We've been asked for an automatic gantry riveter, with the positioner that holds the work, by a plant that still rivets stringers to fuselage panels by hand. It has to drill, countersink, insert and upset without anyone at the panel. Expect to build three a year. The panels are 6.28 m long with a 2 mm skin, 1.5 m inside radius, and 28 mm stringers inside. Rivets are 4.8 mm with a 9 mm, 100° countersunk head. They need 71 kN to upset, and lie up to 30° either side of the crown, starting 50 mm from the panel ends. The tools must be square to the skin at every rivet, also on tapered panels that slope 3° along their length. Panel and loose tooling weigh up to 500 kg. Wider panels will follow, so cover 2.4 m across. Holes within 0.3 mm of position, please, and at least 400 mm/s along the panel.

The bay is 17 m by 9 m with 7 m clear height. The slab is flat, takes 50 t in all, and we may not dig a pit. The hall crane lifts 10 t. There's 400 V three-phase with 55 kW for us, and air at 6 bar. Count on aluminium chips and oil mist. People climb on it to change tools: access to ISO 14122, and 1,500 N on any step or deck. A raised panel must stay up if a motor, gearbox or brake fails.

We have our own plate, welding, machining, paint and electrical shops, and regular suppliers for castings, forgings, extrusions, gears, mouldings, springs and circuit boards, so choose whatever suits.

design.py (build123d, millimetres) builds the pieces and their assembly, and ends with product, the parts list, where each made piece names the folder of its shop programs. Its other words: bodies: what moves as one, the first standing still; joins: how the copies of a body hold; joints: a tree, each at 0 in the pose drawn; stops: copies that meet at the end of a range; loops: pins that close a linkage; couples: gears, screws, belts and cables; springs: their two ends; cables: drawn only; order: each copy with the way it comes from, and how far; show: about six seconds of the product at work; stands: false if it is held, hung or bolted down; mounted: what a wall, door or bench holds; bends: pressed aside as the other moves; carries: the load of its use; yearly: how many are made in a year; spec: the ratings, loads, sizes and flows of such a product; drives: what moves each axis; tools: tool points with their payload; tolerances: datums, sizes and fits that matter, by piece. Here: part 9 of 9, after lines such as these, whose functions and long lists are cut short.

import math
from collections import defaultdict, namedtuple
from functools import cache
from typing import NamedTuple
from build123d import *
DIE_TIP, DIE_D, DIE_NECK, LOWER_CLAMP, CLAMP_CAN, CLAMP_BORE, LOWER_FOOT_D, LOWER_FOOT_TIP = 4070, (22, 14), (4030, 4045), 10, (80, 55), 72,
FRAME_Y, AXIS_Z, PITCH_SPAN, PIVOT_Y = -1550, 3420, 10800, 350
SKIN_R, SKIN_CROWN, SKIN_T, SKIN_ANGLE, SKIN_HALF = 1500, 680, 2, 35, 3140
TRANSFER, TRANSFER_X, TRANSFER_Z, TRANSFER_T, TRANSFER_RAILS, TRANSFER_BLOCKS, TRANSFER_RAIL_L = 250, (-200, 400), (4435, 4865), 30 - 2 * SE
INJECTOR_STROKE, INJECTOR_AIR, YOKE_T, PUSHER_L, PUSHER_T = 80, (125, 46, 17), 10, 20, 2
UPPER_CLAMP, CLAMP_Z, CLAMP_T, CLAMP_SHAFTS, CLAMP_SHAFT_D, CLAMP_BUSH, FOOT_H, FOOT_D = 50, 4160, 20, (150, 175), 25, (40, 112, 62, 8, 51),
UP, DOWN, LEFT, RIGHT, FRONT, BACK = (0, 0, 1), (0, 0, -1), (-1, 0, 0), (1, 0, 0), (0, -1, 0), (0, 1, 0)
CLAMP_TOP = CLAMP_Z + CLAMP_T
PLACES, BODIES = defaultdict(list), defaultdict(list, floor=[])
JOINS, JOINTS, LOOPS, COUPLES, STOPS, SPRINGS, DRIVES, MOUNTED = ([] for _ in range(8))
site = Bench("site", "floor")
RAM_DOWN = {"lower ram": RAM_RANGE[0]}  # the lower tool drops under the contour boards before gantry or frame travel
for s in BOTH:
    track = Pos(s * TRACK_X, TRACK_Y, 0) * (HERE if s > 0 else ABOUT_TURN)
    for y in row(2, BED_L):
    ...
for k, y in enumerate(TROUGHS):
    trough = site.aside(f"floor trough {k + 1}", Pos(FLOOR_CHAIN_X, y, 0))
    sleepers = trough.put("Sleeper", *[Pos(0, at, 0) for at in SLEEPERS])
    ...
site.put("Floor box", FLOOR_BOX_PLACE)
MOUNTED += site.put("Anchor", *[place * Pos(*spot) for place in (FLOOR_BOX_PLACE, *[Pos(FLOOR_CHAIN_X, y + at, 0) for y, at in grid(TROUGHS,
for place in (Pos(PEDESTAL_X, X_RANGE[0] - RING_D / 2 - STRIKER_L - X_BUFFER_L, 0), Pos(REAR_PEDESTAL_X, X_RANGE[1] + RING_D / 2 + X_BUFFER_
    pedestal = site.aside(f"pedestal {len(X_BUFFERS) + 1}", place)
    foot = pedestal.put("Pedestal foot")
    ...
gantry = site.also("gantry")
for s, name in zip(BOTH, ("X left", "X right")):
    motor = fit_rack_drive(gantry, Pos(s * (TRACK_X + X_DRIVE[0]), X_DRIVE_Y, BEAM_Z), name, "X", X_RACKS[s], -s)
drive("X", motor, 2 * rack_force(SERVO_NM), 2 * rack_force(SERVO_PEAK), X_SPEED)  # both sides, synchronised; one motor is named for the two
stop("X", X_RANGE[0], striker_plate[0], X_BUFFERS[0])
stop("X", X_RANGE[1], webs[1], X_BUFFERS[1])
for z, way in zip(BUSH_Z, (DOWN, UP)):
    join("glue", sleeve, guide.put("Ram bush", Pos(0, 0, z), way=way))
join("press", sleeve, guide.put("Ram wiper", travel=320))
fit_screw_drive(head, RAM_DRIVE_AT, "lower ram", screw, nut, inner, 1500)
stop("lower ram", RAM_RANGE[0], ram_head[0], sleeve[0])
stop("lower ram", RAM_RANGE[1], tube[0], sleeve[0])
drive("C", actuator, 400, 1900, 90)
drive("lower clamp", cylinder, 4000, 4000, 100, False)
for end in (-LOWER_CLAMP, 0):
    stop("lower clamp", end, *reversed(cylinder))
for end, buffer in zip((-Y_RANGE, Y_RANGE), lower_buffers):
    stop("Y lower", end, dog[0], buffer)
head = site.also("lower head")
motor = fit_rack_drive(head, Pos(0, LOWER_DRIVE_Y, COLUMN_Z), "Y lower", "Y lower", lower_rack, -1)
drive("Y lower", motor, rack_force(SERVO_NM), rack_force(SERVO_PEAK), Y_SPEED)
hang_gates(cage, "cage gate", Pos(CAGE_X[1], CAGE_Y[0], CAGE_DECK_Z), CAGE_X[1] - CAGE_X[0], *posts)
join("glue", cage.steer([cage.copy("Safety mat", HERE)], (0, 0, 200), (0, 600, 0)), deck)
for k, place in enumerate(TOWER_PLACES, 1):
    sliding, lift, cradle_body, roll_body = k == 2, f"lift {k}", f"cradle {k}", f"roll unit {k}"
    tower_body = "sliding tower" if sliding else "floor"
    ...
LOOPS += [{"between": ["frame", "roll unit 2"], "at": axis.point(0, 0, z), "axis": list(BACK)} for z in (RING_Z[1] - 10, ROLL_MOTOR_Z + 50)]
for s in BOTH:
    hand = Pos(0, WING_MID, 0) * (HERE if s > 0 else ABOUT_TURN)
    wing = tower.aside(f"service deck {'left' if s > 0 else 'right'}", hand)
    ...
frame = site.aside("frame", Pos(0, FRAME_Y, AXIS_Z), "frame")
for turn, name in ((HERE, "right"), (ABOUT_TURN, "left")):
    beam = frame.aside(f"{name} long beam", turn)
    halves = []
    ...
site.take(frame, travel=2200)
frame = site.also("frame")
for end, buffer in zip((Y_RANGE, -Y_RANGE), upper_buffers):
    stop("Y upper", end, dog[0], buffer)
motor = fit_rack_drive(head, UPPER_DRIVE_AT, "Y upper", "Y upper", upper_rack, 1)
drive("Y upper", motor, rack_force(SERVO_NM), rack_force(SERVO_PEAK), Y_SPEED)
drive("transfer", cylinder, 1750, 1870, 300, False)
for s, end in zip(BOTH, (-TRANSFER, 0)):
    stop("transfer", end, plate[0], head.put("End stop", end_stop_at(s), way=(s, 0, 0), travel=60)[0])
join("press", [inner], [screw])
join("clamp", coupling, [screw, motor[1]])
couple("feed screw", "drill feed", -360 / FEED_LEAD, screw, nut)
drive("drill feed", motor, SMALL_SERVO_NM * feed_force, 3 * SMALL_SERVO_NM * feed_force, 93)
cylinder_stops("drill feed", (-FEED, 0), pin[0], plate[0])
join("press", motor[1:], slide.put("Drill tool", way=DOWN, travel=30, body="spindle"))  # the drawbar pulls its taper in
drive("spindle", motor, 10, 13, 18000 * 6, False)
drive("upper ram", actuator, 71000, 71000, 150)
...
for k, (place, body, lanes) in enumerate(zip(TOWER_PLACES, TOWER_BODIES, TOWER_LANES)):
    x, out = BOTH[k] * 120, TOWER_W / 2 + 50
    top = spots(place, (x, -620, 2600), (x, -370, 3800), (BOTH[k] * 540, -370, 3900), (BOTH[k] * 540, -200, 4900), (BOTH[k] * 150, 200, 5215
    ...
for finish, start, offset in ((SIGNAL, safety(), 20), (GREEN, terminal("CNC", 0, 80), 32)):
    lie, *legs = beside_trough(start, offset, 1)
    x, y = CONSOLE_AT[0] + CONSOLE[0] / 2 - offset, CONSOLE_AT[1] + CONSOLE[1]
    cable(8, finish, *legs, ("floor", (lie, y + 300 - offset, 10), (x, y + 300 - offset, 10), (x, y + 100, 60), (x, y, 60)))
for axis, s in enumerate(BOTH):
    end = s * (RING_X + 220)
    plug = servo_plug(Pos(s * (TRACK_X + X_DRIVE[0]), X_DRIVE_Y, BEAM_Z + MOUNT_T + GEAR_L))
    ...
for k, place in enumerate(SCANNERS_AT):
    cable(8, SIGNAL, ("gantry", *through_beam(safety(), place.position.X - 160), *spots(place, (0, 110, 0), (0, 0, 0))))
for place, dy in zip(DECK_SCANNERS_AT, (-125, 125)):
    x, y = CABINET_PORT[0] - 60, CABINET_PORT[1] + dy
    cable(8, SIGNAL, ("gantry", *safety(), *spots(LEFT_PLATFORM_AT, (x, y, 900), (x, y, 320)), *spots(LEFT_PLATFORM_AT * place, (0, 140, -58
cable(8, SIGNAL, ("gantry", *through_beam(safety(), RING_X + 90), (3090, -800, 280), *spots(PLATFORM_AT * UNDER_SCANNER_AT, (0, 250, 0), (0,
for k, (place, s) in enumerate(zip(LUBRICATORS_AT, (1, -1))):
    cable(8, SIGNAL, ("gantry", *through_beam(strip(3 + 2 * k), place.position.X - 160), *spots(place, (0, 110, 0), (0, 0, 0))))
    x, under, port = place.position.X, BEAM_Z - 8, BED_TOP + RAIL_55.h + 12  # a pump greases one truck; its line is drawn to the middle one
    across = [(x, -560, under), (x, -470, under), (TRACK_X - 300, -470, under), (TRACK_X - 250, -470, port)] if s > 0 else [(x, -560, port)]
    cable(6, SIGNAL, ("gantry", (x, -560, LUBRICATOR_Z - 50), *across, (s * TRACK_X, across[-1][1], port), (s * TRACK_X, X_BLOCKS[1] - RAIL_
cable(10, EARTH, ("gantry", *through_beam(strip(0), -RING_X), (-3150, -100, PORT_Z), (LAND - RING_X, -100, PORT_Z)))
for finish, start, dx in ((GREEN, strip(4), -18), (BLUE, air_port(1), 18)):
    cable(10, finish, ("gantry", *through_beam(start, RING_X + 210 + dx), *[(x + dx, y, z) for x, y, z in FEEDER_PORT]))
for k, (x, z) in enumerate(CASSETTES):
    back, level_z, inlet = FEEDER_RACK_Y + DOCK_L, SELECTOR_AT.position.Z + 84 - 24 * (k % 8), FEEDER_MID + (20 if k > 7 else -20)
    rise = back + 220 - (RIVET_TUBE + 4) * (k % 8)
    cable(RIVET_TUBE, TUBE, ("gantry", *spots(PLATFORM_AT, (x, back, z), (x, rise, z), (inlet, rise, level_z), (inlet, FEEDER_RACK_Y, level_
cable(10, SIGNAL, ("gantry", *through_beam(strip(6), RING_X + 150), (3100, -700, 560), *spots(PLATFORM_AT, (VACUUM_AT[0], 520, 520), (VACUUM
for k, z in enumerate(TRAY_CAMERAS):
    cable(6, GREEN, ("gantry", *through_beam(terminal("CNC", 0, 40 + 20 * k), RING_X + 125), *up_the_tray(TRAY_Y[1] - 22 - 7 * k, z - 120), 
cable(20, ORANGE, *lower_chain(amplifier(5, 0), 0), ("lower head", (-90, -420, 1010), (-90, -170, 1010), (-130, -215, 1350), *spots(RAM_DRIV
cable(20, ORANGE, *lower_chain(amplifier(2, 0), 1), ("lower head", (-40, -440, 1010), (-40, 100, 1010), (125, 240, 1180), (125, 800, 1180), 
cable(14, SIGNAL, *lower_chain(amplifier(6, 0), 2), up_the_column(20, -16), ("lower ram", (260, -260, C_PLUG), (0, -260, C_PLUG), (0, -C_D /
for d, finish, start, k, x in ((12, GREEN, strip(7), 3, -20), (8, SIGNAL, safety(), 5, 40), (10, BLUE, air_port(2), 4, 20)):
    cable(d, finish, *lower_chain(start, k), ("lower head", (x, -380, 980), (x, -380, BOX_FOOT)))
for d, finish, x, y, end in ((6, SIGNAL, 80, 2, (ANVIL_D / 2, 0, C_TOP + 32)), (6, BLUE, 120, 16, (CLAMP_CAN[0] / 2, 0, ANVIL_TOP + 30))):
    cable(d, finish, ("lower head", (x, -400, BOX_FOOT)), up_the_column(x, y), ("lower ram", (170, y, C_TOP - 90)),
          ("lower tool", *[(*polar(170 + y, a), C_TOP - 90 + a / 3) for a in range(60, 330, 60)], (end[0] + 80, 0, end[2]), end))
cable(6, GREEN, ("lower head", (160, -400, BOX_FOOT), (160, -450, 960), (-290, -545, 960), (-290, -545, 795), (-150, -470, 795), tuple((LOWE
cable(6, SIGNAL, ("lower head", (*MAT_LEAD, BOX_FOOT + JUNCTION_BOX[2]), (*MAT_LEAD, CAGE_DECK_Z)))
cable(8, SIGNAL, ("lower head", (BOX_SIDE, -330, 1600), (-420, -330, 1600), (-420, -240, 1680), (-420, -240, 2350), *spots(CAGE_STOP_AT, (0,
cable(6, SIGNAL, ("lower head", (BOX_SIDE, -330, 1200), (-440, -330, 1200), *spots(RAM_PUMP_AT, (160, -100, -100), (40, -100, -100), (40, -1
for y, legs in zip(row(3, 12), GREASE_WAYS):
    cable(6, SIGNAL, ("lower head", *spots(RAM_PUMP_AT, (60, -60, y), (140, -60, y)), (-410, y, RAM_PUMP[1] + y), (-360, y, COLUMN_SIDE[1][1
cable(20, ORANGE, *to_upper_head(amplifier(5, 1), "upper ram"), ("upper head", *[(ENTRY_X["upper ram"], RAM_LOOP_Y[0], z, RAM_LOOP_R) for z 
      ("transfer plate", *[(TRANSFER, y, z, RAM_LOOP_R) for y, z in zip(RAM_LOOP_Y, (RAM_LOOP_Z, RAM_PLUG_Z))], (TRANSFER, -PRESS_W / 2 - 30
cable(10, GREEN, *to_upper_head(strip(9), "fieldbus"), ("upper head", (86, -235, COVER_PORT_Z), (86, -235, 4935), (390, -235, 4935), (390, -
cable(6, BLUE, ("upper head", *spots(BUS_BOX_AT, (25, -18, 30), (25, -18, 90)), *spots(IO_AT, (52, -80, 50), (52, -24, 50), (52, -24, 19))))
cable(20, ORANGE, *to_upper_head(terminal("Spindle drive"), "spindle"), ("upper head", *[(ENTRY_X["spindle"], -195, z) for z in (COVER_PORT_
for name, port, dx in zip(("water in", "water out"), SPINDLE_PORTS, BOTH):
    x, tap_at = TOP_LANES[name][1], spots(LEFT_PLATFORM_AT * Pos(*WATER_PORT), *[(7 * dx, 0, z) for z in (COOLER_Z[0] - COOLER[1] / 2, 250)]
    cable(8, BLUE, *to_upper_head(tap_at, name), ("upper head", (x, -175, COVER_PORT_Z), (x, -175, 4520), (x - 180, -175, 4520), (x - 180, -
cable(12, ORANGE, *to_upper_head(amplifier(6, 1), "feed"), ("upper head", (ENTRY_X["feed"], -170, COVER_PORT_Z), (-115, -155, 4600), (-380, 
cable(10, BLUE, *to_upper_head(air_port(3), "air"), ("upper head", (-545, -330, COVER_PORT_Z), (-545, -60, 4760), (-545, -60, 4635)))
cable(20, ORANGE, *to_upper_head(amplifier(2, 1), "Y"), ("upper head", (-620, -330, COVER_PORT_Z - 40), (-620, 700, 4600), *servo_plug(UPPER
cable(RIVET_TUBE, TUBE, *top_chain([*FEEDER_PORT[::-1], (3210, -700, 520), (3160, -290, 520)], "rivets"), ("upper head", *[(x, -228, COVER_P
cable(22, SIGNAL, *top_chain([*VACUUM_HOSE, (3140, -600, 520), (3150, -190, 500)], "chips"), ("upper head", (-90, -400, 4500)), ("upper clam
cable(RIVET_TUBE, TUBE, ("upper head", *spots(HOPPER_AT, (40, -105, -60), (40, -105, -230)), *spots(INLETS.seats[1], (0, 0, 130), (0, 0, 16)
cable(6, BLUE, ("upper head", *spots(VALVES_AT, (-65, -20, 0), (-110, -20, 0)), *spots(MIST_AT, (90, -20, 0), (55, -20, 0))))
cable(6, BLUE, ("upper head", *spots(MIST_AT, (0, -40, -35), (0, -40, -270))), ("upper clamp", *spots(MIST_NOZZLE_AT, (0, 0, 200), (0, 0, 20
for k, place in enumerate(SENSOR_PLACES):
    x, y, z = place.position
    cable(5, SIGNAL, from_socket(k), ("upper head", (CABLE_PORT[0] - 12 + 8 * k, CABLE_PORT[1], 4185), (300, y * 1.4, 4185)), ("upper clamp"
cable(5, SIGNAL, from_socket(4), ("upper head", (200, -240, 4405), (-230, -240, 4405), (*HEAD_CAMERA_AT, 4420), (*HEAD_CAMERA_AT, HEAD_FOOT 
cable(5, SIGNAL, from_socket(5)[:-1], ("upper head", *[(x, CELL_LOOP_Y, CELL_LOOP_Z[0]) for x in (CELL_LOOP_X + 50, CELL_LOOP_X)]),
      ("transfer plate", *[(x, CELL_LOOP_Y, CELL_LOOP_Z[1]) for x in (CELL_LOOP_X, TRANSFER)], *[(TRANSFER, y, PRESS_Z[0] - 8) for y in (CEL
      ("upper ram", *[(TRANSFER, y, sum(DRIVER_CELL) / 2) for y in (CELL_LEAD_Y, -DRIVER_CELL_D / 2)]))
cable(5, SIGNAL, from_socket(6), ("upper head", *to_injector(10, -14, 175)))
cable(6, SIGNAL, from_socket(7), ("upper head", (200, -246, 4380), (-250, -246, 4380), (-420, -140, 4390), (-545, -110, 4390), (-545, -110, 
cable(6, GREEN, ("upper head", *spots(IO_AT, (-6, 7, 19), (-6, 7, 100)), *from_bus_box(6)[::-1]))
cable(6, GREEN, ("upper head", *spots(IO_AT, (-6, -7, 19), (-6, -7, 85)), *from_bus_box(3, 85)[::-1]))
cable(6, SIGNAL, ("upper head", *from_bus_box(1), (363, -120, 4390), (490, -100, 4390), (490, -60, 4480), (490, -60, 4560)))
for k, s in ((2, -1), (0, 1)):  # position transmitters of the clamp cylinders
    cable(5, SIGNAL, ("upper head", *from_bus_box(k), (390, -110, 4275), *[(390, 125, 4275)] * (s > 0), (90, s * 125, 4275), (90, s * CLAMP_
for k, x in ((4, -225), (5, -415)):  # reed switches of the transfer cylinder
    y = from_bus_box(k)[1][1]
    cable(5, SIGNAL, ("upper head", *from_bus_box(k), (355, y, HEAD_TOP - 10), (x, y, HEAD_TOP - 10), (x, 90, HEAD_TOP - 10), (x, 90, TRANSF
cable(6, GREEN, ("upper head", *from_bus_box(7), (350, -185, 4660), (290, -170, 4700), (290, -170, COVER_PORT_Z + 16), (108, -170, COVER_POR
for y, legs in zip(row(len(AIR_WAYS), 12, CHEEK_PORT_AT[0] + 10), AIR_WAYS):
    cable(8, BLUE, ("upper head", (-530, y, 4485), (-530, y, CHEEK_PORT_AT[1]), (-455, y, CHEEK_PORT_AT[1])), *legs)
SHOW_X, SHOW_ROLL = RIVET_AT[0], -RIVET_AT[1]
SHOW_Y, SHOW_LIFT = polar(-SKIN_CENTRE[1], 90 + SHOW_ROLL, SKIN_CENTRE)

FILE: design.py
product = {
    "name": "Gantry riveter for fuselage panels",
    "yearly": 3,
    "pieces": PIECES,
    "bodies": BODIES,
    "joins": JOINS,
    "joints": JOINTS,
    "loops": LOOPS,
    "couples": COUPLES,
    "stops": STOPS,
    "springs": SPRINGS,
    "bends": BENDS,
    "drives": DRIVES,
    "cables": CABLES,
    "tools": [{"on": "Pressure foot-1", "at": [0, 0, CLAMP_TOP - FOOT_H], "payload_kg": 5}, {"on": "Die-1", "at": [0, 0, DIE_TIP], "payload_kg": 15},
              {"on": "Middle board-1", "at": [0, FRAME_Y, AXIS_Z + SKIN_CROWN], "payload_kg": 500}],
    "order": site.steps,
    "show": [
        # to the next rivet: the frame rolls until the skin there is level, and both heads follow its crown
        {"move": RAM_DOWN, "seconds": 0.3},
        {"move": {"X": SHOW_X, "lift 1": SHOW_LIFT, "lift 2": SHOW_LIFT, "roll": SHOW_ROLL, "Y upper": SHOW_Y, "Y lower": SHOW_Y, "C": 90}, "seconds": 1.6},
        # clamp, drill and countersink, while the injector loads the fingers
        {"move": {"lower ram": 17.5, "upper clamp": -27.5}, "seconds": 0.4},
        {"move": {"spindle": 1080, "drill feed": -104.5, "injector": INJECTOR_STROKE}, "seconds": 0.4},
        {"move": {"spindle": 2160, "drill feed": 0, "injector": 0}, "seconds": 0.3},
        # insert and upset the rivet
        {"move": {"transfer": -TRANSFER}, "seconds": 0.3},
        {"move": {"upper ram": -125.5}, "seconds": 0.3},
        {"move": {"upper ram": -132.5, "fingers": 7}, "seconds": 0.1},
        {"move": {"lower ram": 25.5, "lower clamp": -8}, "seconds": 0.3},
        {"move": {"upper ram": 0, "fingers": 0, "upper clamp": 0, "lower clamp": 0, **RAM_DOWN}, "seconds": 0.4},
        # the towers pitch the frame, as for the tapered end of a panel, and all goes home
        {"move": {"lift 1": 150, "lift 2": -750, "transfer": 0}, "seconds": 0.8},
        {"move": {"lift 1": SHOW_LIFT, "lift 2": SHOW_LIFT}, "seconds": 0.6},
        {"move": {"X": 0, "lift 1": 0, "lift 2": 0, "roll": 0, "Y upper": 0, "Y lower": 0, "C": 0}, "seconds": 1.2},
        {"move": {"lower ram": 0}, "seconds": 0.3},
    ],
    "carries": [{"on": ["Step-1"], "newtons": 1500}, {"on": ["Cage deck-1"], "newtons": 1500}],
    "spec": {"grams": 41_000_000, "volts": 400, "watts": 55_000,
             "loads": [{"on": "Die-1", "newtons": 71000, "way": list(DOWN)}, {"on": "Driver-1", "newtons": 71000, "way": list(UP)}]},
    "tolerances": {"together": [["Roll flange", "Roll shaft"]]},
    "stands": False,
    "mounted": MOUNTED,
}
